**Product**
A remote-controlled tracked slope mower, petrol-electric, for road and water authorities that buy by public tender.

**Why**
Crews still cut steep verges and dykes with hand tools. They need to stand clear of the slope while the machine works. Bids are scored on price, and every figure below is checked at acceptance.

**Performance**
- Cutting width: 550 mm
- Cutter speed: 3,000 rpm
- Cutting height: 30 to 120 mm, set from the transmitter, with the cut level at every height
- Banks up to 30°, worked up, down and across
- At least 2.5 km/h up a 30° bank
- Average ground pressure on the level: 15 kPa at most, for soft dykes

**Power**
- 24 V electrical system
- 1,500 W generated on board, so that work doesn't stop for charging
- Must accept the depots' chargers: 29 V, 5 A

**Size and mass**
- Passes a 1,200 mm gate
- At most 1,100 mm long, for the crews' trailers
- At most 700 mm high, for low branches and guard rails
- At most 220 kg without fuel

**Safety and environment**
- A stop command or lost radio signal halts travel and shuts down the engine; the machine then holds on a 30° bank
- CE marking, with a risk assessment to EN ISO 12100
- Outdoor use in wet grass, dust and rain, with stones and hidden stumps

**Volume and cost**
- 500 machines a year
- Tender price under €8,000 before tax; factory cost under €4,000

**Maker**
- A steel fabricator with a small machine shop
- No budget for press tools or moulds on this model
- Welding hours are the bottleneck, so pieces must locate themselves without elaborate fixtures

**Design reasoning**

## What a 30° bank demands

I size the drive at the 220 kg limit. Gravity pulls with 220 × 9.81 × sin 30° = 1,079 N. I assume rolling drag of 10% of the load on the slope, 187 N. The total is 1,266 N.

The sprocket moves 11 links of 60 mm per turn, an effective radius of 105 mm. Each track therefore needs 1,266 × 0.105 / 2 = 66 N·m.

Ground pressure sets the track width. With 636 mm between end axles, two 100 mm tracks would give 17 kPa at 220 kg. Two 150 mm tracks give 11 kPa.

## Fitting engine, deck and motors into one gate width

| Choice | Alternative | Why it loses |
|---|---|---|
| Engine on the deck, driving the cutter directly | Engine behind the deck | Adds over 330 mm to a 945 mm machine; the limit is 1,100 |
| Sprockets raised, motors above the deck | Motors low, beside the deck | About 1,280 mm wide; the gate is 1,200 |
| Spur gears, 92% efficient | Worm gears, about 60% | 1.77 kW drawn at 2.5 km/h and 220 kg; the supply is 1.5 |
| Deck on four parallel arms | Deck hinged at one end | 90 mm of lift over 710 mm tilts the cut by 7° |

The engine is governed to 3,000 rpm, so the cutter needs no gearing. Its rated 14 N·m gives 4.4 kW. The generator takes about 1.9 kW at 80% efficiency and leaves 2.5 kW for cutting. With the deck fully raised, the engine's top is at about 490 mm, so the height limit allows this stack.

## From 3,000 rpm to walking pace

Each track has a 24 V, 600 W motor of 1.9 N·m. Two spur stages, 12:73 and 11:69, give 38.2:1. The output is 1.9 × 38.2 × 0.92 = 67 N·m at 79 rpm, or 3.1 km/h.

At the driver's current limit the output reaches 134 N·m. That puts 2.6 kN on the final gear's teeth, so gears and layshafts are case-hardened. At the sprocket, one key would bear at about 150 MPa in the iron hub. Two keys halve that.

The output shaft is 25 mm. Even a 17 mm core between its two keyseats sees only 139 MPa in torsion. The brake's higher torque, bending by the track's pull and fatigue at the keyseats have still to be added before 42CrMo4 is confirmed. A spring brake of 4 N·m on each motor gives about 153 N·m at the sprocket, well above the slope load.

## Rigid tracks on a folded beam

Suspension would add pivots, springs and welding. The price aim rules it out. Three cast wheels per side run on fixed axles in a 4 mm beam. The front axle slides 36 mm back to fit the track and about 26 mm forward to take up stretch.

If one track carries the whole 200 kg, the moment at the side plate is 1,962 N × 0.1 m = 196 N·m. Spread over the beam's 570 mm root, that is 129 MPa in the beam and 129 × (4 / 3)² = 229 MPa in the 3 mm side plate, before the ribs help. S235 yields at 235 MPa, so the share that ribs, webs and brackets take, and fatigue at the welds, must be worked out before release. Tube sills, 40 × 50 × 3, stiffen the 3 mm side plates, and each motor bracket bridges the gap in its sill.

## Keeping the cut level

Two 2,200 N actuators push on a cross tube that joins the two front cranks. Tie rods turn the rear cranks through the same angle. The arms are 135 mm long, and 50 mm of stroke moves the deck 110 mm.

I estimate the loaded deck at 55 kg. The hardest point is the bottom of travel, where the actuator's lever is 42 mm and the deck's is 107 mm. There the actuators need 540 × 107 / 42 = 1,380 N together, so one has the force to lift alone, once the other is unpinned. Their self-locking screws hold the height.

## Stones, stumps and a 550 mm circle

A rigid bar would pass each strike straight to the crankshaft. Two knives swing on bolts at 165 mm radius instead. Each weighs 0.17 kg and pulls 3.6 kN at speed. The knife bolts' heads stay 3 mm above the skirt's lower edge.

A V-belt turns the generator at about 4,400 rpm. Its plate slides 19 mm inward to fit the belt and 25 mm outward to tension it. A tray under the deck keeps most grass off both pulleys.

## Shapes that need no press tools

| Pieces | Material | Process | What it asks of the shape |
|---|---|---|---|
| Side plates, beams, deck, electrical box | S235, 3 and 4 mm | Laser, press brake | Open folds; tabs and slots for welding |
| Motor brackets | S355, 6 mm | Laser, press brake | Bend radius of 9 mm |
| Hood, rear cover, belt guard | DC01, 2 mm | Laser, press brake; hood also rolled | Single-curved faces |
| Sills and cross members | S235 tube | Sawn; front sills also drilled | Square ends; the cross members' length sets the width |
| Wheels; sprockets | Cast iron; ductile iron | Sand cast, turned | 2° draft |
| Gear cases and covers | A356 | Sand cast, milled | 1.5° draft, machined joint faces |
| Gears and layshafts | 16MnCr5 | Turned, hobbed, hardened | Ground seats |
| Blade hub; pulleys | C45; 11SMnPb30 | Turned, broached | Through keyways |
| Knives | 42CrMo4 | Laser, hardened, ground | Flat blank |
| Flap curtains | EPDM | Water jet | Flat outline |

Tabs and spigots locate the cheeks, brackets, bosses and front sills, which saves fixture time. Ribs, webs and lugs would otherwise need gauges, so they have tabs too. Those of the actuator lugs sit in holes drilled in the sills. Pieces without tabs, such as the deck's tubes and the rear sills, are set to lines that the laser engraves; the model doesn't show these lines, so the cutting files must add them. The front member, front cranks and actuator ears sit on sawn tube without such lines and still need simple gauges. Engine, generator, motors, actuators, tracks, bearings and switchgear are bought.

## Current, cables and the stop chain

Two sealed 12 V, 12 Ah lead-acid batteries in series suit the 29 V chargers, at 14.5 V each. The generator's regulator gives 28 V and 55 A.

At the actual 200 kg, a 30° climb needs about 60 N·m per track. At 30 A for 67 N·m, that is 54 A for both motors.

The contactor's coil runs through two transistors, one under the controller and one under a separate monitor. A stop or lost signal opens the contactor, applies the brakes and earths the ignition. Leads leave the rear box through grommets and follow the side plates. Those to the deck hang in loops for its travel.

## Building it, and getting back in

1. Weld each side, join the sides with cross members and box, then coat.
2. Fit wheels, gearboxes, sprockets and tracks.
3. Fit the lift levers. Build the deck on a bench with engine, generator and cutter, and bring it in from below.
4. Connect actuators and tie rods, then fit electrics, rear cover and hood.

The hood rests on four pins while its ten bolts go in. A belt change means taking off the cutter first, because the hub passes through the guard.

## Check against the brief

| Target | Result | Verdict |
|---|---|---|
| 550 mm cut, 3,000 rpm | 550 mm, 3,000 rpm governed | Met |
| 30 to 120 mm, level | 22 to 132 mm, parallel arms | Met |
| 30° in every direction | 60 of 67 N·m rated, with the assumed drag; turning torque, grip (at least tan 30° = 0.58) and engine lubrication unproven | Turning torque to be worked out, the engine maker's tilt limit to be obtained, all to be tested |
| 2.5 km/h up 30° | 3.1 km/h with the assumed drag | To be tested |
| 15 kPa | 1,962 N / 0.191 m² = 10.3 kPa | Met |
| 24 V, 1,500 W | 24 V system; generator rated at 1.5 kW, with no margin; the motors draw 54 × 24 = 1,296 W on a 30° climb | 24 V met; 1,500 W not shown until rated speed and regulator loss are checked; output and charge balance to be tested |
| 29 V, 5 A charger | Matching socket, 10 A fuse; 5 A is 0.42 of the batteries' 12 Ah | Socket met; battery maker to confirm the current |
| 1,200 × 1,100 × 700 mm | 1,008 wide, 945 long, 635 high with the throttle lever upright | Met |
| 220 kg | 200 kg without fuel, and without the cutter's clutch and brake and the lugs' deflectors | Met as drawn; open until these are added, with 20 kg left |
| Stop and hold on 30° | Brakes about 153 N·m; slope under 52 N·m per track | Holding torque met; grip and stop chain to be tested |
| CE, EN ISO 12100 | Cutter can't be stopped while the engine runs; assessment still to be done | Missed |
| Wet, dust, stones | Filters, seals, drains, swinging knives | To be tested |
| €4,000 cost, €8,000 price | Served by folded covers, rigid tracks and bought motors | Not costed; needs quotes and welding hours for 500 a year |
| Self-locating pieces, no press tools or moulds | Most frame pieces have tabs or spigots, others await their engraved lines; front member, front cranks and actuator ears need gauges, castings need patterns | Partly met |

Weak spots that stay open:
- By the estimated centre of mass, the machine rears over at about 46° nose up. A 70 mm stump adds 6° under the front idlers and 12° under the middle wheels, which makes 42° on a 30° bank. The controller refuses more than 37°, so that the machine stops short of that and can back off; a tilt test must confirm the 46° and that it stops in time.
- A long 30° descent at full speed would return about 535 W to a 500 W brake resistor. The controller caps descents steeper than 20° at 2 km/h; even without the assumed drag, 30° then returns 535 × 1,079 / (1,079 − 187) × 2 / 3.1 = 418 W. At 20° and full speed it is 535 × 1,079 / (1,079 − 187) × sin 20° / sin 30° = 443 W. Whether the resistor sheds that on its steel tube, in the warm air under the hood, must be checked with its maker.
- The tension lugs stand 19 mm outside the tracks and can catch brush. They need deflectors, which aren't in the model yet.
- With no clutch, the cutter turns whenever the engine runs, so the machine can't be CE marked as it is. Its run-down time must be measured. A clutch with a brake must let the engine run with the cutter still, and stop the knives on a stop command; its room, mass and cost have to be worked out.
- At full lift the rear hangers pass 7 mm under the motors; weld tolerances and bush play must be summed against that gap.

The model that follows doesn't have the cutter's clutch and brake or the lugs' deflectors yet, and that holds up its release. Will you pay for patterns for the four castings, or should they be machined from stock at a higher price?

design.py (build123d, millimetres) builds the pieces and their assembly, and ends with product, the parts list, where each made piece names the folder of its shop programs. Its other words: bodies: what moves as one, the first standing still; joins: how the copies of a body hold; joints: a tree, each at 0 in the pose drawn; loops: pins that close a linkage; couples: gears, screws, belts and cables; rolls: how it runs on the floor; cables: drawn only; order: each copy with the way it comes from, and how far; show: about six seconds of the product at work; along: threaded on before the wire is fixed; yearly: how many are made in a year; spec: the ratings, loads, sizes and flows of such a product; drives: what moves each axis; tools: tool points with their payload. Part 1 of 4:

FILE: design.py
"""Radio-controlled tracked slope mower, petrol-electric, 550 cut. The lamps face -y; +x is its left side."""
import math

from build123d import *


SIDES = (1, -1)  # left, right

# Stock sheet
COVER_T, SIDE_T, BEAM_T, PLATE_T, LEVER_T = 2, 3, 4, 6, 8
EDGE_BREAK = 0.3  # blanks too long for the tumbler are brushed on both faces before they are folded
CLEAR = {3: 3.4, 4: 4.5, 5: 5.5, 6: 6.6, 8: 9, 10: 11, 12: 13}  # clearance holes by thread
PITCH = {3: 0.5, 4: 0.7, 5: 0.8, 6: 1, 8: 1.25, 10: 1.5, 12: 1.75}

# Body outline, as (y, z) or (y, z, corner radius)
SIDE_X = 310
BAY_X = SIDE_X - SIDE_T
TOP_Z, SILL_Z, CHIN_Z, SKIRT_Z = 565, 323, 272, 125
NOSE, CROWN, HOOD_END = (-437, 431), (-257, 549), (-43, TOP_Z)
CROWN_R = 720
BOX_Y, BOX_Z, TAIL_Y, HEEL_Y = 325, 322, 475, 379
PANEL_TOP, PANEL_FOOT = (391, TOP_Z), (TAIL_Y, 465)
RAIL_Y, RAIL_W, RAIL_H = (-38, 321), 30, 30
RAIL_NOTCH = (24, 128, 8)  # in the left rail's inner flange: from, to, height
FRONT_WINDOW = [(-402, 362, 4), (-402, 415, 6), (-266, 498, 560), (-102, 511, 8), (-102, SILL_Z, 6), (-360, SILL_Z, 8), (-366, 362, 25)]
SMALL_WINDOW = [(-57, 400, 5), (12, 384, 190), (78, SILL_Z, 3), (-57, SILL_Z, 6)]
TOP_WINDOW = [(207, 529, 6), (284, 529, 8), (288, 454, 6), (209, 454, 66)]
MAIN_WINDOW = [(-57, 449, 5), (-57, 529, 8), (177, 529, 8), (177, 412, 102), (293, 409, 8), (297, 328, 6), (268, 328, 6),
               (268, 214, 20), (110, 214, 20), (110, 356, 5), (48, 432, 250)]  # its foot lets the gearbox through
VENT, VENT_R, VENT_SLOTS, VENT_SPOKE, VENT_HOLES = (388, 438), (15, 41), 8, 7, 87
SOCKET, SOCKET_HOLE, SOCKET_PITCH = (368, 525), (26, 20), 40
SOCKET_PATCH = (56, 32, 2)  # shuts the right plate's unused cut-out from inside
TOW_HOLE = (-353, 293)
SILL_W, SILL_H, SILL_WALL, SILL_Y, REAR_SILL_Y = 40, 50, 3, (-405, 110), (268, 335)  # tubes; the motor bracket bridges the gap between them
HEEL_WEB = (344, 18, 70, 130)  # y, widths at foot and top, z of the foot
SILL_WEB = (16, 130, 236)  # behind the front rib, it ties the track beam to the sill: width, z of its foot and of its knee above the deck
MEMBER, MEMBER_WALL, MEMBERS = 40, 2, [(-385, 299), (355, 262)]  # cross members
TAB_L, TAB_PLAY = 30, 0.3  # tabs and their slots set the pieces for welding
RIB_TAB_Z, WEB_TAB_Z, EYE_TABS = 170, 220, (-103, -81)  # tabs of ribs and webs in the side plate, and y of the actuator lug's two in the sill

# Hood
HOOD_X, HOOD_CHIN_Z, HOOD_LIP = BAY_X - 1, 297, 27
HOOD_LINE = [(NOSE[0], HOOD_CHIN_Z), NOSE, (*CROWN, CROWN_R), HOOD_END, (HOOD_END[0], TOP_Z - HOOD_LIP)]
HOOD_BOLTS = [(-76, 548), (-224, 517), (-371, 453), (-424, 402), (-424, 319)]
CHEEK_W = 26
HOOD_PINS, HOOD_PIN, HOOD_WAY = [(-150, 536), (-420, 360)], (8, 12), (-0.6, 0.8)  # the hood rests on them and lifts off that way
SIDE_VENT_X, VENT_CORNER = 169, 8
SLOT_VENT = [(-51, -20), (51, -20), (51, 20), (-51, 20)]
SIDE_VENTS = {-121: SLOT_VENT, -179: SLOT_VENT, -234: [(-58, -20), (51, -20), (51, 20), (-42, 20)],
              -328: [(-51, -42), (28, -42), (51, -14), (51, 42), (-51, 42)]}  # by y, outlines in the hood's face
MIDDLE_VENTS = {-230: [(-80, -19), (80, -19), (104, 19), (-104, 19)],
                -374: [(-125, -21, 5), (125, -21, 5), (125, -2, 5), (0, 42, 350), (-125, -2, 5)]}
MESH_X, MESH_T, MESH_MARGIN, MESH_PITCH, MESH_HOLE = 232, 0.8, 10, 7, 5
LAMP_X, LAMP_Z, LAMP_SIZE = 159, 366, (140, 70, 22)
LAMP_SCREWS, LAMP_STUD_L, LAMP_SOCKET = 90, 12, (13, 8)

# Rear cover and its controls
COVER_BOLT_X, COVER_BOLT_Y, COVER_BOLT_Z, BOX_LIP = (258, -18, -258), 344, 343, 37
COVER_HOOK = 12  # its front edge hooks over the box's wall
LEDGE_W, LEDGE_GAP, COVER_SEAL_W = 12, 2.8, 10  # foam on a ledge seals each side of the cover
CONTROL_DROP = 64
START_X, ROCKER_X, DISPLAY_X, POWER_X = 82, -10, -130, -258
BUTTON_D, ROCKER_HOLE, DISPLAY_HOLE = 22, (22, 30), (58, 29)  # IEC 60947-5-1 size D22 buttons
THROTTLE, THROTTLE_TILT, THROTTLE_W = (77, 548), 30, 32

# Undercarriage
TRACK_X, TRACK_W, TRACK_PITCH, TRACK_LINKS = 410, 150, 60, 32
REAR_BOW_R = 480  # the stiff track bows out between sprocket and rear idler
CARCASS_T, CORD_DEPTH, TREAD_H, GUIDE_H, GUIDE_GAP = 14, 5, 16, 22, 28
WHEEL_R, WHEEL_W = 74, 24
AXLE_Z = TREAD_H + CARCASS_T + WHEEL_R
REAR_AXLE_Y = 329
DRIVE_Y, DRIVE_Z = 189, 279
SPROCKET_TEETH, SPROCKET_R, SPROCKET_W, TOOTH_H = 11, 100, 20, 10
SPROCKET_HUB, SPROCKET_WINDOW, SPROCKET_WEB, SPOKE_ANGLE = (-35, 4), (33, 69), 12, 25
SPROCKET_HUB_D = 46
BEAM_IN, BEAM_TOP, BEAM_LOW, BEAM_EAR_R = 44, 36, -36, 31  # from the middle roller's centre
BEAM_Y, BEAM_TOP_Y, BEAM_ROOT_Y = (-368, 363), (-328, 318), -218
BEAM_HEEL_Y = 352  # the beam's top reaches back to the heel web
BEAM_Z = AXLE_Z + BEAM_TOP
AXLE_SLOT, WHEEL_SLOT_W, WHEEL_SLOTS = (-340, -226), 34, (-180, 76, 217)
ARROW_Y = (-105, 97, 243)
CHEEK_TABS = (-250, 0, 270)
FRONT_RIB, MIDDLE_RIB = (-201, 34, 147), (62, 58, 160)  # y, foot, height
LUG_Y, LUG_SIZE, TENSION_OFFSET, YOKE_REACH = -210, (46, 44), 24, 30
INNER_LUG_SIZE, INNER_OFFSET, COLLAR_PLAY = (60, 42), 44, 0.3  # the inner screw lies between track and deck, for a socket from the front
BEARINGS = {"6204": (20, 47, 14), "6205": (25, 52, 15), "6004": (20, 42, 12), "6200": (10, 30, 9)}  # ISO 15 bore, outside, width
RING_FIT, JOURNAL_FIT, SEAT_PLAY = 0.02, 0.01, 0.01  # interference of turning outer rings and of inner rings; standing outer rings slide, H7
HUB_D, HUB_L, AXLE_COLLAR, AXLE_L, AXLE_THREAD = 58, 58, (26, 22), 2 * BEAM_IN - 3, 24
SPACER_Z = AXLE_COLLAR[1] / 2 + BEARINGS["6204"][2]
AXLE_SPACER, SPACER_NOSE = (20.25, 34, 0, BEAM_IN - SPACER_Z - 0.3, 0.5), (26, 6)  # bore, outside, ends, chamfer; its nose bears on the inner ring
CIRCLIP_GROOVE = (49.5, 1.85)  # DIN 472, 47 bore
WHEEL_WEB, WHEEL_RIM_R, WHEEL_HOLES = 10, 60, (4, 45, 20)
DRAFT = 2

# Gearbox, from the case's joint face outward
CASE_X, CASE_T, CASE_PAD_T, GASKET_T = 303, 11, 18, 0.5
LID_Z = GASKET_T
FIRST_DEPTH, FLANGE_T, FINAL_DEPTH, HUMP_T, LID_T, LID_BOSS = 14, 19, 40, 45, 55, (62, 12)  # the cover's floors, their outsides, its mounting face and its pilot
FIRST_MODULE, FIRST_TEETH, FINAL_MODULE, FINAL_TEETH, GEAR_SHIFT, BACKLASH = 1, (12, 73), 1.5, (11, 69), 0.4, 0.08
FIRST_CENTRES, FINAL_CENTRES, MOTOR_V = FIRST_MODULE * sum(FIRST_TEETH) / 2, FINAL_MODULE * sum(FINAL_TEETH) / 2, 81
LAY_ANGLE = math.asin((FINAL_CENTRES ** 2 + MOTOR_V ** 2 - FIRST_CENTRES ** 2) / (2 * FINAL_CENTRES * MOTOR_V))
LAY = (FINAL_CENTRES * math.cos(LAY_ANGLE), FINAL_CENTRES * math.sin(LAY_ANGLE))
FIRST_GEAR_Z, FIRST_GEAR_W, FINAL_GEAR_Z, FINAL_GEAR_W, LAY_PINION_W, GEAR_HUB_D = 1, 12, 14.5, 24, 26, 32  # the keyway runs clean through the final gear's low hub
BEARING_Z = LID_Z + FINAL_DEPTH
FIRST_ROOM, FINAL_ROOM = [(0, 0, 56), (*LAY, 39.5), (0, MOTOR_V, 10)], [(0, 0, 56), (*LAY, 17.5)]  # the first stage lies beside the track, the final one 18 under it
CASE_WALL, CASE_BOSS_R, MOUNT_BOSS_R, CASE_DRAFT, END_PLAY = 5, 8, 10, 1.5, 0.4
MOUNT_BOLTS, MOUNT_THREAD = [(47, -45), (-47, -45), (-59, 30), (59, 30)], 16
CASE_SCREWS, CASE_THREAD, CASE_GRIP = [*MOUNT_BOLTS[:3], (67, 6), (60, 88)], 12, 5.5
CASE_DOWELS, DOWEL_DEPTH = [(-62, -8), (14, 118)], 8  # a round and a diamond pin
DOWEL_TIGHT, DOWEL_FREE, DOWEL_ROOM = 4.98, 5.03, 8.5  # reamed in the case and in the cover; depth in the cover
CIRCLIP_Z = SPACER_Z + END_PLAY / 2
MOTOR_D, MOTOR_L, MOTOR_FLANGE_D, MOTOR_SPIGOT_D, MOTOR_GRIP = 104, 98, 114, 18, 12.5
MOTOR_SCREWS = [(42 * math.cos(math.radians(a)), MOTOR_V + 42 * math.sin(math.radians(a))) for a in (25, 115, 205)]
SEAL, SEAL_LEAD, MOTOR_RING, MOTOR_RING_SEAT = (35, 47, 7), 1, (18, 2), (23.2, 1.5)  # DIN 3760; O-ring bore and cord, squeezed by a quarter
OUTPUT_D, GEAR_SEAT_D, OUTPUT_COLLAR_D, LAY_SEAT_D = 25, 26, 32, 12
SLEEVE_Z, SEAL_Z = BEARING_Z + BEARINGS["6205"][2], LID_T + LID_BOSS[1] - SEAL[2] - SEAL_LEAD
HUB_Z = TRACK_X + SPROCKET_HUB[0] - CASE_X
OUTPUT_END = TRACK_X + SPROCKET_HUB[1] - CASE_X - 1
SEAL_SLEEVE, SLEEVE_LEAD = (OUTPUT_D + 0.05, SEAL[0], 0, HUB_Z - SLEEVE_Z, 0.5), (32, 4)  # DIN 3760 lead-in for the lip: diameter, length
OUTPUT_THREAD, WASHER_SEAT_D = 23, 36
KEYS = {4: (4, 2.5, 1.8), 5: (5, 3, 2.3), 8: (7, 4, 3.3)}  # DIN 6885 height, depth in shaft, depth in hub
GEAR_KEY, SPROCKET_KEY, LAY_KEY = (FINAL_GEAR_Z + 13, 22), (HUB_Z + 19, 32), (FIRST_GEAR_Z + 6, 10)  # middle, length
BRACKET_X, BRACKET_W, BRACKET_TOP, BRACKET_TAB_Z = CASE_X + LID_Z + LID_T, 170, (44, 10), 175  # top of the web, and of the legs under the track

# Deck lift
BOSS_D, BOSS_SPIGOT_D = 28, 22
FRONT_PIVOT, REAR_PIVOT = (-312, 305), (45, SILL_Z - SILL_H - BOSS_D / 2)
ARM, TIE_PIN, TUBE_AT, ROD_PIN = (135, 7), (20, 90), (-18, 109), (8, 64)  # from the pivot
LEVER_X, EYE_R, PIN_D, PIN_EYE_R = 246, 17, 10, 13
REAR_EYE_R = 15  # the rear arms and their hangers rise under the track motors
BUSH, BUSH_FLANGE, BUSH_FIT = (16, 20), (26, 2), 0.04  # ISO 2795 flanged bush
PIVOT_PLAY = 1.5  # on each side, for the tolerance of the weldments
SLEEVE_L = LEVER_T + BUSH_FLANGE[1] + 2 * PIVOT_PLAY
BOSS_X = LEVER_X - LEVER_T / 2 - PIVOT_PLAY + SLEEVE_L
HANGER_X = LEVER_X - SLEEVE_L + PIVOT_PLAY
BOSS, PIVOT_SLEEVE = (12.5, BOSS_D, 0, SIDE_X - BOSS_X, 0.5), (12.25, BUSH[0] - 0.06, 0, SLEEVE_L, 0.3)  # bore, outside, ends, chamfer
BOSS_SHOULDERS = (BAY_X - SILL_W - BOSS_X, BAY_X - BOSS_X)  # the front boss stops on the sill, the rear one on the side plate
TUBE_D, TUBE_WALL, TUBE_X = 22, 3, 303.5
ACTUATOR_X, ACTUATOR_EYE, EAR_GAP, EAR_R, STROKE = 286, (-108, 354), 21, 12, (-40, 10)
LONG_PIN_GRIP = 35  # its clip has room beyond the welded ears
FORK_W, FORK_DEPTH, FORK_L = 20, 40, 60  # DIN 71752 G10x40
TIE_L = math.dist(FRONT_PIVOT, REAR_PIVOT)
TIE_ROD_L, TIE_THREAD_L = round(TIE_L - 2 * FORK_DEPTH - 4), 35

# Deck and cutter
DECK_X, DECK_Y, DECK_Z, DECK_SKIRT, DECK_LIP = 285, (-385, 325), 205, 100, 34
FLAP_T, FLAP_W, FLAP_H, FLAP_COUNT, STRIP_H = 3, 560, 98, 9, 24
FLAP_BOLT_DROP, FLAP_BOLT_X = 20, [96 * (k - 2.5) for k in range(6)]
ENGINE_Y, GENERATOR_Y = -25, 210
ENGINE_BOLTS, ENGINE_PILOT_D, CRANK_D = 203, 80, 25  # SAE J609 foot
GENERATOR_D, GENERATOR_H, GENERATOR_BOLTS, GENERATOR_SHAFT_D = 130, 125, 110, 17
COUNTERSINK_D, SUNK_HEAD_D = 18.5, 17.9  # ISO 10642 M8
GENERATOR_PLATE, GENERATOR_SLOTS, BELT_TRAVEL = (224, 132), (192, 64), (-19, 25)  # travel to fit the belt, and to take up its stretch
SHIELD, SHIELD_SCREWS = (236, 166, 186), (264, 120)  # generator cover
CLINCH_NUT, CLINCH_SHANK = (11, 4), (8.7, 0.9)  # self-clinching nut M6: diameter and height of body and shank
GUARD, GUARD_Y, GUARD_TAB_Y, GUARD_STUDS = (120, 44, 28), (-80, 304), 72, (152, 200)
DECK_RIB, DECK_RIB_Y, DECK_STRINGER_X = 30, (-158, 108), 131  # square tubes round the engine's foot keep the deck's modes above its 50 Hz
DECK_RIB_L, DECK_STRINGER_L = 2 * HANGER_X - LEVER_T, DECK_RIB_Y[1] - DECK_RIB_Y[0] - DECK_RIB
PULLEY_TOP, PULLEY_W, PULLEY_D = -11, 22, (100, 70)  # from the deck's top
BELT_SECTION, BELT_ANGLE, GROOVE_DEPTH = (13, 8), 34, 12  # ISO 4184 section A, in ISO 4183 grooves for datum diameters to 118
BLADE_HUB, BLADE_FLANGE, CARRIER_BOLTS = (44, 50), (84, 12), 62
CARRIER_PINS, CARRIER_PIN = [(26, 18), (-26, -18)], (6, 16)  # they centre the carrier on its hub
CARRIER_Z = PULLEY_TOP - PULLEY_W - BLADE_HUB[1]
CUT_R, KNIFE_PIVOT_R, CARRIER_W, KNIFE_W, KNIFE_BEVEL = 275, 165, 64, 50, 28
KNIFE_EDGE, KNIFE_LAND = 30, 0.4
KNIFE_JOURNAL, KNIFE_HEAD, KNIFE_SPIGOT_D, KNIFE_THREAD = (22, BEAM_T + 0.5), (34, 3.5, 30), 14, (8, 26)  # diameter, length; diameter, thickness, flats; from, to

# Electrical box
WALL_Y, FLOOR_Z = BOX_Y + SIDE_T, BOX_Z + SIDE_T
BATTERY, BATTERY_X, BATTERY_PLAY, STRAP_W, STRAP_FOOT, STRAP_Y = (151, 98, 95), 122, 2.5, 30, 26, 378
STRAP_INSIDE, PAD_T = (2 * BATTERY[0] + 6, BATTERY[2] + 3), 4  # the pads are squeezed by a quarter
STOP_SIZE, STOP_Y = (240, 20), WALL_Y + BATTERY[1] + BATTERY_PLAY
CONTACTOR, BLOCK, DRIVER = (-75, 432), (-141, 385), (-238, 395)  # (x, y) on the floor
BREAKERS, REGULATOR, FUSES, RECEIVER, BOARD = (-87, 452), (-150, 452), (-150, 528), (-62, 538), (90, 495)  # (x, z) on the wall
RAIL_SCREWS, BLOCK_SCREWS, DRIVER_SCREWS, CONTACTOR_SCREWS, REGULATOR_SCREWS, FUSE_SCREWS = 24, 62, (104, 100), 60, 76, 58
MAIN_POLE, CHARGE_POLE, FUSE_WAYS = 27, 18, (20, 26, 22)  # widths of the breakers; pitch, span and height of the fuse terminals
BREAKER_ENTRY = (64, 28)  # the leads enter the breakers' ends: span, height
DRAINS, DRAIN_D = [(s * 290, 459) for s in SIDES], 6
BOARD_SIZE, BOARD_SCREWS, STANDOFF_H = (200, 100, 1.6), [(u, v) for u in (-95, 0, 95) for v in (-45, 45)], 10
PLUGS = {"supply": (76, -41), "right lift": (46, -41), "left lift": (28, -41), "engine": (-22, -41), "right brake": (-41, -41), "left brake": (-61, -41),
         "lamps": (-79, -41), "key": (79, 42), "contactor": (67, 42), "fan": (55, 42), "receiver": (38, 42), "driver": (16, 42), "panel": (-72, 42)}
FAN_SIZE, FAN_SCREWS, FAN_X, FAN_FOOT, FILTER = (80, 25), 71.5, -279, (30, 56), (96, 3)
WALL_GROMMETS, FLOOR_GROMMET, GROMMET_HOLES = [(224, 490), (-216, 420)], (-141, 447), (50, 25)
WALL_LEADS = [{"motor": (-9, -10, 10), "resistor": (9, -10, 8), "brake": (-12, 7, 6), "lamps": (0, 14, 5), "lift": (12, 7, 6)},
              {"motor": (-9, -10, 10), "starter": (9, -10, 11), "brake": (-14, 5, 6), "aerial": (0, 3, 1.5), "lift": (-2, 15, 6), "engine": (13, 7, 6)}]  # x, z, diameter
RESISTOR_X, RESISTOR_SIZE, RESISTOR_SCREWS = 85, (265, 60, 30), 250  # behind the front cross member, in the air under the hood's vents

# Cable holders
SIDE_CLIP, SILL_CLIP, HOOD_CLIP, CLIP_EYE = (192, 492), (296, -345), (-299, 489, 24), (12, 9)  # y, z; x, y; y, z, tilt; bore, height
PANEL_CLIP = (36, 38)  # x, and how far below the controls
TIE_Y, TIE_SECTION = 235, (4.8, 1.2)
PLATE_TIES = {"Pillar": (-79.5, 458, 0, 45), "Arch": (204.5, 472, 39, 37)}  # on the left side plate: y, z, tilt, and the width that it goes round


# Sketch tools
def corner_arcs(points, closed):
    """For each corner (u, v, radius) the start, middle and end of its rounding, and the centre."""
    out = []
    for k, point in enumerate(points):
        here = Vector(point[:2])
        if len(point) < 3 or not point[2] or not closed and k in (0, len(points) - 1):
            out.append((here, None, here, None))
            continue
        back, on = ((Vector(points[(k + step) % len(points)][:2]) - here).normalized() for step in (-1, 1))
        half, inward = math.acos(back.dot(on)) / 2, (back + on).normalized()
        leg, centre = point[2] / math.tan(half), here + inward * point[2] / math.sin(half)
        out.append((here + back * leg, centre - inward * point[2], here + on * leg, centre))
    return out


def rounded_face(points):
    arcs, edges = corner_arcs(points, True), []
    for (start, middle, end, _), following in zip(arcs, arcs[1:] + arcs[:1]):
        if middle is not None:
            edges.append(Edge.make_three_point_arc(start, middle, end))
        if (following[0] - end).length > 1e-6:
            edges.append(Edge.make_line(end, following[0]))
    face = Face(Wire(edges))
    return face if face.normal_at().Z > 0 else -face


def parallel(line, gap):
    """An open line moved to its right by gap, with the corner radii that follow from it."""
    ways = [(Vector(b[:2]) - Vector(a[:2])).normalized() for a, b in zip(line, line[1:])]
    out = []
    for point, before, after in zip(line, ways[:1] + ways, ways + ways[-1:]):
        right = Vector(before.Y + after.Y, -before.X - after.X) / (1 + before.dot(after))
        radius = point[2] + math.copysign(gap, before.cross(after).Z) if len(point) > 2 and point[2] else 0
        out.append((point[0] + gap * right.X, point[1] + gap * right.Y, max(radius, 0)))
    return out


def wrap(circles):
    """Directions in which a band that runs anticlockwise round the circles (u, v, r) meets and leaves each."""
    leave = [math.atan2(b[1] - a[1], b[0] - a[0]) - math.acos((a[2] - b[2]) / math.dist(a[:2], b[:2]))
             for a, b in zip(circles, circles[1:] + circles[:1])]
    return [(meet, meet + (go - meet) % math.tau) for meet, go in zip(leave[-1:] + leave[:-1], leave)]


def band_edges(circles, grow=0):
    ends = [[Vector(u + (r + grow) * math.cos(a), v + (r + grow) * math.sin(a)) for a in (meet, (meet + go) / 2, go)]
            for (u, v, r), (meet, go) in zip(circles, wrap(circles))]
    return [edge for arc, following in zip(ends, ends[1:] + ends[:1])
            for edge in (Edge.make_three_point_arc(*arc), Edge.make_line(arc[2], following[0]))]


class Outline(BaseSketchObject):
    """A polygon whose corners have radii of their own, or the common one."""

    def __init__(self, points, radius=0, mode=Mode.ADD):
        super().__init__(rounded_face([p if len(p) > 2 else (*p, radius) for p in points]), 0, None, mode)


class Folded(BaseSketchObject):
    """The section of a bent sheet that lies to the right of a line; bends have the inside radius given, or one thickness."""

    def __init__(self, line, thickness, radius=None, mode=Mode.ADD):
        near = [line[0]]
        for a, b, c in zip(line, line[1:], line[2:]):
            turns_right = (b[0] - a[0]) * (c[1] - b[1]) < (b[1] - a[1]) * (c[0] - b[0])
            near.append(b if len(b) > 2 else (*b, (radius or thickness) + thickness * turns_right))
        near.append(line[-1])
        super().__init__(rounded_face(near + parallel(near, thickness)[::-1]), 0, None, mode)


class Band(BaseSketchObject):
    """The area inside a band round circles."""

    def __init__(self, circles, grow=0, mode=Mode.ADD):
        super().__init__(Face(Wire(band_edges(circles, grow))), 0, None, mode)


class Teeth(BaseSketchObject):
    """An involute spur gear of 20 degrees, with a tooth on the x axis."""

    def __init__(self, module, count, shift, mode=Mode.ADD):
        pressure, pitch_r = math.radians(20), module * count / 2
        base, root, tip = pitch_r * math.cos(pressure), pitch_r + module * (shift - 1.25), pitch_r + module * (shift + 1)
        involute = lambda a: math.tan(a) - a
        half = (module * (math.pi / 2 + 2 * shift * math.tan(pressure)) - BACKLASH) / (2 * pitch_r) + involute(pressure)
        polar = lambda r, a: Vector(r * math.cos(a), r * math.sin(a))
        start = max(base, root)
        flank = [(r, half - involute(math.acos(min(base / r, 1)))) for r in (start, (start + tip) / 2, tip)]
        edges = []
        for k in range(count):
            here, following = k * math.tau / count, (k + 1) * math.tau / count
            rise, fall = [polar(r, here - a) for r, a in flank], [polar(r, here + a) for r, a in flank[::-1]]
            feet = polar(root, here + flank[0][1]), polar(root, following - flank[0][1])
            edges += [Edge.make_three_point_arc(*rise), Edge.make_line(rise[2], fall[0]), Edge.make_three_point_arc(*fall), Edge.make_line(*feet)]
            if base > root:
                edges += [Edge.make_line(fall[2], feet[0]), Edge.make_line(feet[1], polar(start, following - flank[0][1]))]
        super().__init__(Face(Wire(edges)), 0, None, mode)


class Rod(BasePartObject):
    """A cylinder of diameter d from z0 to z1."""

    def __init__(self, d, z0, z1, mode=Mode.ADD):
        super().__init__(Solid.make_cylinder(d / 2, abs(z1 - z0), Plane.XY.offset(min(z0, z1))), (0, 0, 0), None, mode)


class Block(BasePartObject):
    """A box between the limits in x, y and z, its edges along z rounded."""

    def __init__(self, xs, ys, zs, radius=0, mode=Mode.ADD):
        face = rounded_face([(x, y, radius) for x, y in ((xs[0], ys[0]), (xs[1], ys[0]), (xs[1], ys[1]), (xs[0], ys[1]))])
        super().__init__(Solid.extrude(face.translate((0, 0, zs[0])), (0, 0, zs[1] - zs[0])), (0, 0, 0), None, mode)


class Turned(BasePartObject):
    """A half section of (diameter, z) or (diameter, z, corner radius), revolved about z."""

    def __init__(self, section, mode=Mode.ADD):
        face = rounded_face([(p[0] / 2, *p[1:]) for p in section]).rotate(Axis.X, 90)
        super().__init__(Solid.revolve(face, 360, Axis.Z), (0, 0, 0), None, mode)


def both(size):
    return (-size / 2, size / 2)


def grid(across, along, x=0, y=0):
    """The corners of a rectangle about (x, y); a size of 0 leaves two."""
    return [(x + u, y + v) for u in dict.fromkeys(both(across)) for v in dict.fromkeys(both(along))]


def square_on(circle):
    return grid(circle * math.cos(math.pi / 4), circle * math.cos(math.pi / 4))


def ring(bore, outside, z0, z1, edge):
    """The half section of a ring with its four edges chamfered."""
    return [(bore, z0 + edge), (bore + 2 * edge, z0), (outside - 2 * edge, z0), (outside, z0 + edge),
            (outside, z1 - edge), (outside - 2 * edge, z1), (bore + 2 * edge, z1), (bore, z1 - edge)]


def plus(a, b):
    return tuple(u + v for u, v in zip(a, b))


def cut_edges(sheet, holes):
    """The edges of the outline and the cut-outs on both faces of a folded sheet, with or without those of its round holes."""
    owners = {}
    for face in sheet.faces():
        for edge in face.edges():
            owners.setdefault(edge, []).append(face)
    skin, rim = list(sheet.faces().sort_by(SortBy.AREA)[-2:]), []
    for face in skin:
        for edge in face.edges():
            other, middle = next(f for f in owners[edge] if f != face), edge @ 0.5
            if face.normal_at(middle).dot(other.normal_at(middle)) < 0.9:
                rim.append(edge)
            elif other not in skin:
                skin.append(other)
    return [edge for edge in rim if holes or not edge.is_closed]


def brushed(blank, open_holes=False):
    with BuildPart() as sheet:
        add(blank)
        chamfer(cut_edges(sheet.part, open_holes), EDGE_BREAK)
    return sheet.part


def keyway_depth(bore, width):
    return bore / 2 + KEYS[width][2]


def keyseat_plane(shaft, width, z):
    return Plane((shaft / 2 - KEYS[width][1], 0, z), x_dir=(0, 0, 1), z_dir=(1, 0, 0))


# The track's cord line runs round the wheels; the front idler stands where it is taut.
def track_circles(front_y):
    drive, rear = (DRIVE_Y, DRIVE_Z, SPROCKET_R + CORD_DEPTH), (REAR_AXLE_Y, AXLE_Z, WHEEL_R + CORD_DEPTH)
    span, to_drive, to_rear = Vector(rear[:2]) - Vector(drive[:2]), REAR_BOW_R - drive[2] + 0.2, REAR_BOW_R - rear[2] + 0.2
    angle = math.acos((to_drive ** 2 + span.length ** 2 - to_rear ** 2) / (2 * to_drive * span.length))
    bow = Vector(drive[:2]) + span.normalized().rotate(Axis.Z, -math.degrees(angle)) * to_drive
    return [drive, (front_y, *rear[1:]), rear, (bow.X, bow.Y, REAR_BOW_R)]


FRONT_AXLE_Y = min(range(*AXLE_SLOT), key=lambda y: abs(sum(e.length for e in band_edges(track_circles(y))) - TRACK_LINKS * TRACK_PITCH))
AXLE_Y = (FRONT_AXLE_Y, 0, REAR_AXLE_Y)
CROWN_CENTRE = corner_arcs(HOOD_LINE, False)[2][3]
PANEL_WAY = (Vector(0, *PANEL_FOOT) - Vector(0, *PANEL_TOP)).normalized()
PANEL_OUT = Vector(0, -PANEL_WAY.Z, PANEL_WAY.Y)
ACTUATOR_L = math.dist(ACTUATOR_EYE, plus(FRONT_PIVOT, ROD_PIN))
STRAP_STUDS = grid(STRAP_INSIDE[0] + 2 * COVER_T + STRAP_FOOT + 4, 0, BATTERY_X, STRAP_Y)
RAIL_STUDS = grid(RAIL_SCREWS, 0, *BREAKERS)
FLOOR_STUDS = grid(0, BLOCK_SCREWS, *BLOCK) + grid(*DRIVER_SCREWS, *DRIVER) + grid(CONTACTOR_SCREWS, 0, *CONTACTOR)
FAN_STUDS = grid(0, FAN_FOOT[1], FAN_X + FAN_FOOT[0] - 10, VENT[1])
WALL_STUDS = grid(0, REGULATOR_SCREWS, *REGULATOR) + grid(FUSE_SCREWS, 0, *FUSES)
STANDOFFS = [plus(BOARD, p) for p in BOARD_SCREWS]
GUARD_STUD_AT = grid(*GUARD_STUDS, 0, (GUARD_TAB_Y + GUARD_Y[1]) / 2)
PLATE_BOLTS = grid(*GENERATOR_SLOTS, 0, sum(BELT_TRAVEL) / 2)
HANGERS = [(s * HANGER_X, p[0] + ARM[0]) for p in (FRONT_PIVOT, REAR_PIVOT) for s in SIDES]


def hood_plane(x, y, hand=1):
    """The plane that touches the hood's crown at (x, y)."""
    sine = (y - CROWN_CENTRE.X) / CROWN_R
    out = Vector(0, sine, math.sqrt(1 - sine * sine))
    return Plane(Vector(x, CROWN_CENTRE.X, CROWN_CENTRE.Y) + out * CROWN_R, x_dir=(hand, 0, 0), z_dir=out * hand)


def panel_plane(x):
    return Plane(Vector(x, *PANEL_TOP) + PANEL_WAY * CONTROL_DROP, x_dir=(-1, 0, 0), z_dir=PANEL_OUT)


def hood_vents():
    return ([(hood_plane(hand * SIDE_VENT_X, y, hand), outline) for hand in SIDES for y, outline in SIDE_VENTS.items()]
            + [(hood_plane(0, y), outline) for y, outline in MIDDLE_VENTS.items()])


# Frame
def side_plate(throttle_depth):
    """The left-hand plate; the throttle's hole goes so far into its top rail."""
    relief_z, (front, rear), (inner, outer) = TOP_Z - 11, RAIL_Y, VENT_R
    half_slot = lambda r: (r - VENT_SPOKE / 2 / math.sin(math.pi / VENT_SLOTS)) * math.tan(math.pi / VENT_SLOTS)
    flank = [(inner, half_slot(inner), 1.5), (outer - 2, half_slot(outer - 2), 3)]
    with BuildPart() as plate:
        with BuildSketch(Plane.YZ):
            Outline([(NOSE[0], CHIN_Z, 30), (*NOSE, 4), (*CROWN, CROWN_R), (front - SIDE_T, TOP_Z), (front - SIDE_T, relief_z),
                     (rear + SIDE_T, relief_z), (rear + SIDE_T, TOP_Z), (*PANEL_TOP, 4), (*PANEL_FOOT, 4), (TAIL_Y, BOX_Z - 1, 3),
                     (HEEL_Y, 284, 2), (HEEL_Y, SKIRT_Z, 15), (BEAM_ROOT_Y, SKIRT_Z, 8), (BEAM_ROOT_Y, CHIN_Z, 55)])
            for window in (FRONT_WINDOW, SMALL_WINDOW, MAIN_WINDOW, TOP_WINDOW):
                Outline(window, mode=Mode.SUBTRACT)
            with Locations(VENT), PolarLocations(0, VENT_SLOTS, 180 / VENT_SLOTS):
                Outline([*flank, (outer + 1, 0, outer - 10), *[(u, -v, r) for u, v, r in flank[::-1]]], mode=Mode.SUBTRACT)
            with Locations(SOCKET):
                RectangleRounded(*SOCKET_HOLE, 4, mode=Mode.SUBTRACT)
            with Locations(*grid(BRACKET_W - PLATE_T, 0, DRIVE_Y, BRACKET_TAB_Z), (HEEL_WEB[0], WEB_TAB_Z)):
                Rectangle(PLATE_T + TAB_PLAY, TAB_L + TAB_PLAY, mode=Mode.SUBTRACT)
            with Locations((FRONT_RIB[0], RIB_TAB_Z), (MIDDLE_RIB[0], RIB_TAB_Z), (FRONT_RIB[0], WEB_TAB_Z)):
                Rectangle(BEAM_T + TAB_PLAY, TAB_L + TAB_PLAY, mode=Mode.SUBTRACT)
            for d, places in ((CLEAR[8], HOOD_BOLTS), (CLEAR[12], [TOW_HOLE]), (BOSS_SPIGOT_D + 0.2, [FRONT_PIVOT, REAR_PIVOT]), (HOOD_PIN[0] + 0.2, HOOD_PINS),
                              (CLEAR[4], grid(SOCKET_PITCH, 0, *SOCKET) + [VENT]), (CLEAR[3], grid(VENT_HOLES, VENT_HOLES, *VENT))):
                with Locations(*places):
                    Circle(d / 2, mode=Mode.SUBTRACT)
        extrude(amount=-SIDE_T)
        with BuildSketch(Plane.XZ.offset(-rear)):
            Folded([(-RAIL_W, TOP_Z - RAIL_H), (-RAIL_W, TOP_Z), (0, TOP_Z), (0, relief_z)], SIDE_T)
        extrude(amount=rear - front)
        with Locations(Plane.YZ), Locations(THROTTLE):
            Rod(CLEAR[6], -throttle_depth, 0, Mode.SUBTRACT)
    return plate.part


def left_side_plate_blank():
    start, end, height = RAIL_NOTCH
    edge = TOP_Z - RAIL_H
    with BuildPart() as plate:
        add(side_plate(SIDE_T))
        with BuildSketch(Plane.YZ.offset(-RAIL_W)):
            Outline([(start, edge), (start, edge + height, 3), (end, edge + height, 3), (end, edge)])
        extrude(amount=SIDE_T, mode=Mode.SUBTRACT)
    return plate.part


def make_left_side_plate():
    return brushed(left_side_plate_blank(), open_holes=True)


def right_side_plate_blank():
    with BuildPart() as plate:
        add(side_plate(RAIL_W).mirror(Plane.YZ))
    return plate.part


def make_right_side_plate():
    return brushed(right_side_plate_blank(), open_holes=True)


def beam_cheek_sketch(top):
    ear_top = BEAM_LOW + 2 * BEAM_EAR_R
    with BuildSketch() as cheek:
        with Locations((sum(BEAM_Y) / 2, BEAM_LOW + BEAM_EAR_R)):
            SlotOverall(BEAM_Y[1] - BEAM_Y[0], 2 * BEAM_EAR_R)
        Outline([(BEAM_TOP_Y[0], ear_top - 1), (BEAM_TOP_Y[1], ear_top - 1), (BEAM_TOP_Y[1], top), (BEAM_TOP_Y[0], top)])
        with Locations((sum(AXLE_SLOT) / 2, 0)):
            SlotOverall(AXLE_SLOT[1] - AXLE_SLOT[0], CLEAR[12], mode=Mode.SUBTRACT)
        with Locations((LUG_Y, 0)):
            Rectangle(PLATE_T + TAB_PLAY, TAB_L + TAB_PLAY, mode=Mode.SUBTRACT)
        with Locations(*[(y, 0) for y in AXLE_Y[1:]]):
            Circle(CLEAR[12] / 2, mode=Mode.SUBTRACT)
    return cheek.sketch


def left_track_beam_blank():
    root, face, slot = SIDE_X - TRACK_X, BEAM_IN + BEAM_T, WHEEL_SLOT_W / 2
    (front, rear), flat_x, flat_z = BEAM_TOP_Y, BEAM_IN - BEAM_T, BEAM_TOP - 2 * BEAM_T
    arrow = [(-41, 0), (-29, 5), (-29, 1.6), (15, 1.6), (19, 6), (41, 6), (38, 0)]
    with BuildPart() as beam:
        with BuildSketch(Plane.XY.offset(BEAM_TOP)):
            Outline([(flat_x, front), (flat_x, rear), (slot, rear, 2), (slot, WHEEL_SLOTS[2], slot), (-slot, WHEEL_SLOTS[2], slot),
                     (-slot, rear, 2), (-face - 4, rear, 4), (root + 10, BEAM_HEEL_Y, 4), (root, BEAM_HEEL_Y), (root, BEAM_ROOT_Y), (-face - 8, front, 4),
                     (8 - flat_x, front, 4), (-slot, front + 50, 30),
                     (-slot, WHEEL_SLOTS[0], slot), (slot, WHEEL_SLOTS[0], slot), (slot, front + 50, 30), (flat_x - 8, front, 4)])
            SlotOverall(2 * WHEEL_SLOTS[1], WHEEL_SLOT_W, rotation=90, mode=Mode.SUBTRACT)
            with Locations(*[(-BEAM_IN - BEAM_T / 2, y) for y in CHEEK_TABS]):
                Rectangle(BEAM_T + TAB_PLAY, TAB_L + TAB_PLAY, mode=Mode.SUBTRACT)
        extrude(amount=-BEAM_T)
        with BuildSketch(Plane.XZ.offset(-rear)):
            Folded([(flat_x - 1, BEAM_TOP), (face, BEAM_TOP), (face, flat_z - 1)], BEAM_T)
        extrude(amount=rear - front)
        with BuildSketch(Plane.YZ.offset(BEAM_IN)):
            add(beam_cheek_sketch(flat_z))
            with Locations(*[(y, -2) for y in ARROW_Y]):
                Outline(arrow + [(u, -v) for u, v in arrow[-2:0:-1]], mode=Mode.SUBTRACT)
        extrude(amount=BEAM_T)
    return beam.part


def make_left_track_beam():
    return brushed(left_track_beam_blank())


def right_track_beam_blank():
    with BuildPart() as beam:
        add(left_track_beam_blank().mirror(Plane.YZ))
    return beam.part


def make_right_track_beam():
    return brushed(right_track_beam_blank())


def beam_cheek_blank():
    with BuildPart() as cheek:
        with BuildSketch():
            add(beam_cheek_sketch(BEAM_TOP - BEAM_T))
            with Locations(*[(y, BEAM_TOP - BEAM_T) for y in CHEEK_TABS]):
                Rectangle(TAB_L, 2 * BEAM_T)
        extrude(amount=BEAM_T / 2, both=True)
    return cheek.part


def make_beam_cheek():
    return brushed(beam_cheek_blank())


def rib(foot, height):
    with BuildPart() as plate:
        with BuildSketch():
            Outline([(6, 0), (foot, 0), (foot, 8, 4), (7, height, 3), (0, height), (0, 6)])
            with Locations((0, RIB_TAB_Z - BEAM_Z)):
                Rectangle(2 * SIDE_T, TAB_L)
        extrude(amount=BEAM_T / 2, both=True)
    return plate.part


def make_front_rib():
    return rib(*FRONT_RIB[1:])


def make_middle_rib():
    return rib(*MIDDLE_RIB[1:])


def tension_lug(size, offset):
    reach, height = size
    with BuildPart() as lug:
        with BuildSketch():
            Outline([(0, -height / 2), (reach, -height / 2, 3), (reach, height / 2, 3), (0, height / 2)])
            Rectangle(2 * BEAM_T, TAB_L)
            with Locations((offset, 0)):
                Circle(CLEAR[12] / 2, mode=Mode.SUBTRACT)
        extrude(amount=PLATE_T / 2, both=True)
    return lug.part


def make_tension_lug():
    return tension_lug(LUG_SIZE, TENSION_OFFSET)


def make_inner_tension_lug():
    return tension_lug(INNER_LUG_SIZE, INNER_OFFSET)


def tension_yoke(offset, thickness):
    width = 36
    with BuildPart() as yoke:
        with BuildSketch(Plane.YZ):
            Folded([(YOKE_REACH + thickness, offset + width / 2), (YOKE_REACH + thickness, 0), (-width / 2, 0)], thickness)
        extrude(amount=width / 2, both=True)
        Rod(CLEAR[12], 0, thickness, Mode.SUBTRACT)
        with Locations(Plane.XZ), Locations((0, offset)):
            Rod(CLEAR[12], -YOKE_REACH, -YOKE_REACH - thickness, Mode.SUBTRACT)
    return yoke.part


def make_tension_yoke():
    return tension_yoke(TENSION_OFFSET, BEAM_T)


def make_inner_tension_yoke():
    return tension_yoke(INNER_OFFSET, PLATE_T)


def make_motor_bracket():
    root, half, foot, (top, low) = SIDE_X - BRACKET_X, BRACKET_W / 2, BEAM_Z - DRIVE_Z, BRACKET_TOP
    web = half - 2.5 * PLATE_T
    with BuildPart() as bracket:
        with BuildSketch(Plane.XZ.offset(-foot)):
            Folded([(-half, root), (-half, PLATE_T), (half, PLATE_T), (half, root)], PLATE_T, 1.5 * PLATE_T)
        extrude(amount=foot - top)
        with BuildSketch(Plane.YZ):
            Outline([(top, root + 10), (low, root + 24, 6), (low, PLATE_T), (top, PLATE_T)])
        extrude(amount=half, both=True, mode=Mode.SUBTRACT)
        with BuildSketch():
            Outline([(-web, low), (web, low), (web, top, 10), (-web, top, 10)])
        extrude(amount=PLATE_T)
        with Locations(*grid(BRACKET_W - PLATE_T, 0, 0, BRACKET_TAB_Z - DRIVE_Z)):
            Block(both(PLATE_T), both(TAB_L), (root - SIDE_T, root))
        Rod(LID_BOSS[0] + 0.5, 0, PLATE_T, Mode.SUBTRACT)
        with Locations(*MOUNT_BOLTS):
            Rod(CLEAR[8], 0, PLATE_T, Mode.SUBTRACT)
    return bracket.part


def box_tube(width, height, wall, z0, z1):
    with BuildPart() as tube:
        Block(both(width), both(height), (z0, z1), 2 * wall)
        Block(both(width - 2 * wall), both(height - 2 * wall), (z0, z1), wall, Mode.SUBTRACT)
    return tube.part


def sill_holes():
    """Diameter and place of each cross hole, in the tube whose z runs forward."""
    return [(d, (z - SILL_Z + SILL_H / 2, -y)) for d, (y, z) in ((BOSS_SPIGOT_D + 0.25, FRONT_PIVOT), (CLEAR[12], TOW_HOLE))]


def make_sill():
    with BuildPart() as sill:
        add(box_tube(SILL_W, SILL_H, SILL_WALL, -SILL_Y[1], -SILL_Y[0]))
        with Locations(Plane.XZ), Locations(*[(0, -y) for y in EYE_TABS]):  # the lug's tabs bear on the holes' inner edges, so one sill serves both sides
            Rod(CLEAR[12], -SILL_H / 2, 2 * SILL_WALL - SILL_H / 2, Mode.SUBTRACT)
        for d, place in sill_holes():
            with Locations(Plane.YZ), Locations(place):
                Rod(d, *both(SILL_W), Mode.SUBTRACT)
    return sill.part


def make_rear_sill():
    return box_tube(SILL_W, SILL_H, SILL_WALL, -REAR_SILL_Y[1], -REAR_SILL_Y[0])


def make_sill_web():
    width, foot, knee = SILL_WEB
    top = SILL_Z - SILL_H
    with BuildPart() as web:
        with BuildSketch():
            Outline([(0, 0), (2 * SILL_WALL - SILL_W, 0), (2 * SILL_WALL - SILL_W, -4, 3), (-width, knee - top, 20), (-width, foot - top, 4), (0, foot - top)])
            with Locations((0, WEB_TAB_Z - top)):
                Rectangle(2 * SIDE_T, TAB_L)
        extrude(amount=BEAM_T / 2, both=True)
    return web.part


def make_heel_web():
    _, foot, top, low = HEEL_WEB
    drop = low - MEMBERS[1][1] + MEMBER / 2
    with BuildPart() as web:
        with BuildSketch():
            Outline([(0, 0), (-top, 0), (-top, -6, 3), (-foot, drop, 4), (0, drop)])
            with Locations((0, WEB_TAB_Z - low + drop)):
                Rectangle(2 * SIDE_T, TAB_L)
        extrude(amount=PLATE_T / 2, both=True)
    return web.part


def make_actuator_lug():
    foot = SILL_Z - ACTUATOR_EYE[1]
    with BuildPart() as lug:
        with BuildSketch():
            Outline([(-11, foot), (40, foot), (40, foot + 6, 4), (8, 11, 11), (-11, 11, 11)])
            with Locations(*[(y - ACTUATOR_EYE[0], foot) for y in EYE_TABS]):
                Rectangle(LEVER_T, 2 * SILL_WALL)
            Circle(PIN_D / 2 + 0.1, mode=Mode.SUBTRACT)
        extrude(amount=LEVER_T / 2, both=True)
    return lug.part


def spigot(shoulder):
    """The outside of a boss from its spigot's end to beyond its shoulder."""
    end = BOSS[3]
    return [(BOSS_SPIGOT_D - 1, end), (BOSS_SPIGOT_D, end - 0.5), (BOSS_SPIGOT_D, shoulder), (BOSS_D + 1, shoulder)]


def pivot_boss(shoulder):
    with BuildPart() as boss:
        Turned(ring(*BOSS))
        Turned([*spigot(shoulder), (BOSS_D + 1, BOSS[3])], Mode.SUBTRACT)
    return boss.part


def make_pivot_boss():
    return pivot_boss(BOSS_SHOULDERS[0])


def make_rear_pivot_boss():
    return pivot_boss(BOSS_SHOULDERS[1])


def make_cross_member():
    return box_tube(MEMBER, MEMBER, MEMBER_WALL, -BAY_X, BAY_X)


def make_front_member():
    return box_tube(MEMBER, MEMBER, MEMBER_WALL, SILL_W - BAY_X, BAY_X - SILL_W)


def electrical_box_blank():
    top, back = TOP_Z - COVER_T, TAIL_Y - COVER_T
    with BuildPart() as box:
        with BuildSketch(Plane.YZ):
            Folded([(back, BOX_Z + BOX_LIP), (back, BOX_Z), (BOX_Y, BOX_Z), (BOX_Y, top), (BOX_Y + BOX_LIP, top)], SIDE_T)
        extrude(amount=BAY_X, both=True)
        with Locations(*[(x, COVER_BOLT_Y, top) for x in COVER_BOLT_X]):
            Rod(CLEAR[8], -SIDE_T, 0, Mode.SUBTRACT)
        with Locations(Plane.XZ.offset(-back)), Locations(*[(x, COVER_BOLT_Z) for x in COVER_BOLT_X]):
            Rod(CLEAR[8], 0, SIDE_T, Mode.SUBTRACT)
        for d, places in ((4, FLOOR_STUDS + STRAP_STUDS), (GROMMET_HOLES[1], [FLOOR_GROMMET]), (DRAIN_D, DRAINS)):
            with Locations(*places):
                Rod(d, BOX_Z, FLOOR_Z, Mode.SUBTRACT)
        for d, places in ((4, RAIL_STUDS + WALL_STUDS + FAN_STUDS), (4.2, STANDOFFS), (GROMMET_HOLES[0], WALL_GROMMETS)):
            with Locations(Plane.XZ), Locations(*places):
                Rod(d, -BOX_Y, -WALL_Y, Mode.SUBTRACT)
    return box.part


def make_electrical_box():
    return brushed(electrical_box_blank())


def make_battery_stop():
    with BuildPart() as stop:
        Block(both(STOP_SIZE[0]), (0, STOP_SIZE[1]), both(SIDE_T), 2)
    return stop.part


def battery_strap_blank():
    half, top = STRAP_INSIDE[0] / 2 + COVER_T, STRAP_INSIDE[1] + COVER_T
    with BuildPart() as strap:
        with BuildSketch(Plane.XZ):
            Folded([(-half - STRAP_FOOT, COVER_T), (-half, COVER_T), (-half, top), (half, top), (half, COVER_T), (half + STRAP_FOOT, COVER_T)], COVER_T)
        extrude(amount=STRAP_W / 2, both=True)
        with Locations(*[(x - BATTERY_X, 0) for x, _ in STRAP_STUDS]):
            Rod(CLEAR[4], 0, COVER_T, Mode.SUBTRACT)
    return strap.part


def make_battery_strap():
    return brushed(battery_strap_blank())

def make_fan_bracket():
    half, wall = FAN_SIZE[0] / 2 + 3, WALL_Y - VENT[0]
    with BuildPart() as bracket:
        with BuildSketch():
            Folded([(FAN_FOOT[0], wall), (0, wall), (0, half)], COVER_T)
        extrude(amount=half, both=True)
        with Locations(Plane.YZ):
            Rod(FAN_SIZE[0] - 4, 0, COVER_T, Mode.SUBTRACT)
        with Locations(Plane.YZ), Locations(*grid(FAN_SCREWS, FAN_SCREWS)):
            Rod(6, 0, COVER_T, Mode.SUBTRACT)
        with Locations(Plane.XZ), Locations(*[(x - FAN_X, z - VENT[1]) for x, z in FAN_STUDS]):
            Rod(CLEAR[4], -wall, -wall - COVER_T, Mode.SUBTRACT)
    return bracket.part


# Covers
def hood_blank():
    with BuildPart() as hood:
        with BuildSketch(Plane.YZ):
            Folded(HOOD_LINE, COVER_T)
        extrude(amount=HOOD_X, both=True)
        for plane, outline in hood_vents():
            with BuildSketch(plane):
                Outline(outline, VENT_CORNER)
            extrude(amount=6, both=True, mode=Mode.SUBTRACT)
        for d, across in ((CLEAR[6], LAMP_SCREWS), (LAMP_SOCKET[0] + 1, 0)):
            with Locations(Plane.XZ), Locations(*[p for s in SIDES for p in grid(across, 0, s * LAMP_X, LAMP_Z)]):
                Rod(d, -NOSE[0], -NOSE[0] - COVER_T, Mode.SUBTRACT)
    return hood.part


def make_hood():
    return brushed(hood_blank())


def hood_cheek_blank():
    end = Vector(HOOD_END) + (Vector(CROWN) - Vector(HOOD_END)).normalized() * 8
    outer = parallel([(NOSE[0], HOOD_CHIN_Z + 3), (*NOSE, 8), (*CROWN, CROWN_R), (end.X, end.Y)], COVER_T)
    with BuildPart() as cheek:
        with BuildSketch():
            Outline(outer + [(u, v, r or 3) for u, v, r in parallel(outer, CHEEK_W)[::-1]])
            with Locations(*HOOD_BOLTS):
                Circle(CLEAR[8] / 2, mode=Mode.SUBTRACT)
            for pin in HOOD_PINS:
                bed = Vector(pin) + Vector(HOOD_WAY) * -0.25
                mouth = bed - Vector(HOOD_WAY) * CHEEK_W
                Band([(bed.X, bed.Y, HOOD_PIN[0] / 2 + 0.3), (mouth.X, mouth.Y, HOOD_PIN[0])], mode=Mode.SUBTRACT)
        extrude(amount=SIDE_T / 2, both=True)
    return cheek.part


def make_hood_cheek():
    return brushed(hood_cheek_blank())


def rear_cover_blank():
    hook_y = BOX_Y - COVER_T - 0.5
    with BuildPart() as cover:
        with BuildSketch(Plane.YZ):
            Folded([(hook_y, TOP_Z - COVER_HOOK), (hook_y, TOP_Z), PANEL_TOP, PANEL_FOOT, (TAIL_Y, BOX_Z)], COVER_T)
        extrude(amount=HOOD_X, both=True)
        with BuildSketch(panel_plane(START_X), panel_plane(POWER_X)):
            Circle(BUTTON_D / 2 + 0.2)
        with BuildSketch(panel_plane(ROCKER_X)):
            Rectangle(*ROCKER_HOLE)
        with BuildSketch(panel_plane(DISPLAY_X)):
            Rectangle(*DISPLAY_HOLE)
        with BuildSketch(Plane.XY.offset(TOP_Z)), Locations(*[(x, COVER_BOLT_Y) for x in COVER_BOLT_X]):
            Circle(CLEAR[8] / 2)
        with BuildSketch(Plane.ZX.offset(TAIL_Y)), Locations(*[(COVER_BOLT_Z, x) for x in COVER_BOLT_X]):
            SlotOverall(18, CLEAR[8])
        extrude(amount=-COVER_T, mode=Mode.SUBTRACT)
    return cover.part


def make_rear_cover():
    return brushed(rear_cover_blank())


def under_cover(depth):
    """The line that far inside the cover, between the box's two lips."""
    line = [(BOX_Y + BOX_LIP + 0.5, TOP_Z), PANEL_TOP, PANEL_FOOT, (TAIL_Y, BOX_Z + BOX_LIP + 0.5)]
    return [point[:2] for point in parallel(line, COVER_T + depth)]


def make_cover_ledge():
    with BuildPart() as ledge:
        with BuildSketch(Plane.YZ):
            Folded(under_cover(LEDGE_GAP), COVER_T)
        extrude(amount=LEDGE_W / 2, both=True)
    return ledge.part


def make_cover_seal():
    with BuildPart() as seal:
        with BuildSketch(Plane.YZ):
            Folded(under_cover(LEDGE_GAP - PAD_T), PAD_T, 2 * COVER_T)
        extrude(amount=COVER_SEAL_W / 2, both=True)
    return seal.part


# Wheels and sprockets
def wheel_casting(stock=0):
    """The wheel before turning; stock lies on the rim and on the hub's ends."""
    lean = math.tan(math.radians(DRAFT))
    rim, hub, end = 2 * (WHEEL_R + stock + 0.5), HUB_D, HUB_L / 2 + stock
    half = [(rim - WHEEL_W * lean, WHEEL_W / 2, 2), (2 * WHEEL_RIM_R + 2, WHEEL_W / 2, 2), (2 * WHEEL_RIM_R, WHEEL_WEB / 2, 3),
            (hub + 2, WHEEL_WEB / 2, 4), (hub, end, 1), (38, end, 1)]
    with BuildPart() as casting:
        Turned([(rim, 0), *half, (34, 0), *[(d, -z, r) for d, z, r in half[::-1]]])
        count, circle, d = WHEEL_HOLES
        with PolarLocations(circle + 1, count):
            Turned([(0, -WHEEL_WEB), (d + 1, -WHEEL_WEB), (d, 0), (d + 1, WHEEL_WEB), (0, WHEEL_WEB)], Mode.SUBTRACT)
    return casting.part


def wheel_bore():
    """The bore from its open end: one seat for both bearings, down to a lip."""
    _, outside, width = BEARINGS["6204"]
    seat = AXLE_COLLAR[1] / 2 + width
    return [(outside + 2, HUB_L / 2), (outside - RING_FIT, HUB_L / 2 - 1), (outside - RING_FIT, -seat), (41, -seat), (41, -HUB_L / 2)]


def make_wheel():
    with BuildPart() as wheel:
        add(wheel_casting(1.5))
        Rod(2 * WHEEL_R, *both(HUB_L), Mode.INTERSECT)
        Turned([(0, HUB_L / 2), *wheel_bore(), (0, -HUB_L / 2)], Mode.SUBTRACT)
        Rod(CIRCLIP_GROOVE[0], CIRCLIP_Z, CIRCLIP_Z + CIRCLIP_GROOVE[1], Mode.SUBTRACT)
    return wheel.part


def axle_half():
    """One half of the axle, from its end to the collar's middle; the last 16 are relieved for the bearing to slide over."""
    bore, (collar, width), end = BEARINGS["6204"][0], AXLE_COLLAR, AXLE_L / 2
    seat = bore + JOURNAL_FIT
    return [(bore - 1.2, end), (bore - 0.2, end - 0.5), (bore - 0.2, end - 16), (seat, end - 17), (seat, width / 2),
            (collar - 1, width / 2), (collar, width / 2 - 0.5), (collar, 0)]


def tapped_end(d, depth, end, way=1):
    """The half section of a tapped hole, drilled three pitches deeper, in a shaft's end."""
    core = d - PITCH[d]
    floor = end - way * (depth + 3 * PITCH[d])
    return [(0, end), (d, end), (d, end - way * depth), (core, end - way * depth), (core, floor), (0, floor - way * 0.3 * core)]


def make_axle():
    with BuildPart() as axle:
        Turned([(0, AXLE_L / 2), *axle_half()[:-1], *[(d, -z) for d, z in axle_half()[-2::-1]], (0, -AXLE_L / 2)])
        for way in SIDES:
            Turned(tapped_end(12, AXLE_THREAD, way * AXLE_L / 2, way), Mode.SUBTRACT)
    return axle.part


def spacer_nose():
    (d, length), (_, outside, _, end, edge) = SPACER_NOSE, AXLE_SPACER
    return [(d - 2 * edge, end), (d, end - edge), (d, end - length), (outside - 2 * edge, end - length), (outside + 2 * edge, end - length - 2 * edge)]


def make_axle_spacer():
    with BuildPart() as spacer:
        Turned(ring(*AXLE_SPACER))
        Turned([*spacer_nose(), (spacer_nose()[-1][0], AXLE_SPACER[3])], Mode.SUBTRACT)
    return spacer.part


def sprocket_casting(stock=0):
    """The sprocket before turning; stock lies on the hub's inner end."""
    (inner, outer), spoke, rim = SPROCKET_WINDOW, 12, SPROCKET_R - 17
    corner, web = math.sqrt(outer ** 2 - spoke ** 2), SPROCKET_WEB / 2
    with BuildPart() as half:
        with BuildSketch():
            Circle(SPROCKET_R)
            with PolarLocations(0, SPROCKET_TEETH, 90):
                Outline([(SPROCKET_R - 4, -14), (SPROCKET_R + TOOTH_H, -5, 4), (SPROCKET_R + TOOTH_H, 5, 4), (SPROCKET_R - 4, 14)])
        extrude(amount=SPROCKET_W / 2, taper=DRAFT)
        Turned([(0, web), (2 * rim - 2, web, 3), (2 * rim + 2, SPROCKET_W), (0, SPROCKET_W)], Mode.SUBTRACT)
        with BuildSketch(Plane.XY.offset(-1)), PolarLocations(0, 4, SPOKE_ANGLE):
            Outline([(inner - 4, spoke, 6), (corner, spoke, 7), (outer * 0.86, outer * 0.86, outer - 14), (spoke, corner, 7), (spoke, inner - 4, 6)])
        extrude(amount=SPROCKET_WEB, taper=-DRAFT, mode=Mode.SUBTRACT)
    with BuildPart() as casting:
        add([half.part, half.part.mirror(Plane.XY)])
        Turned([(0, SPROCKET_HUB[0] - stock), (SPROCKET_HUB_D, SPROCKET_HUB[0] - stock, 1), (SPROCKET_HUB_D + 3, -web, 3), (56, -web), (56, -web + 1),
                (0, -web + 1)])
    return casting.part


def make_sprocket():
    back, front = SPROCKET_HUB
    with BuildPart() as sprocket:
        add(sprocket_casting(2))
        Rod(60, back - 2, back, Mode.SUBTRACT)
        Turned([(0, back), (OUTPUT_D + 1, back), (OUTPUT_D, back + 0.5), (OUTPUT_D, front), (WASHER_SEAT_D, front),
                (WASHER_SEAT_D, SPROCKET_W), (0, SPROCKET_W)], Mode.SUBTRACT)
        Block(both(2 * keyway_depth(OUTPUT_D, 8)), both(8), (back, front), mode=Mode.SUBTRACT)
    return sprocket.part


# Gearbox
def joint_bosses():
    return [(*p, MOUNT_BOSS_R if p in MOUNT_BOLTS else CASE_BOSS_R) for p in CASE_SCREWS + CASE_DOWELS[:1]]


def drafted(r, z0, z1):
    """The half section of a boss that has the radius r at the joint face and tapers away from it."""
    lean = math.tan(math.radians(CASE_DRAFT)) * math.copysign(1, z1 - z0)
    return [(0, z0), (2 * (r - z0 * lean), z0), (2 * (r - z1 * lean), z1, 1.5), (0, z1)]
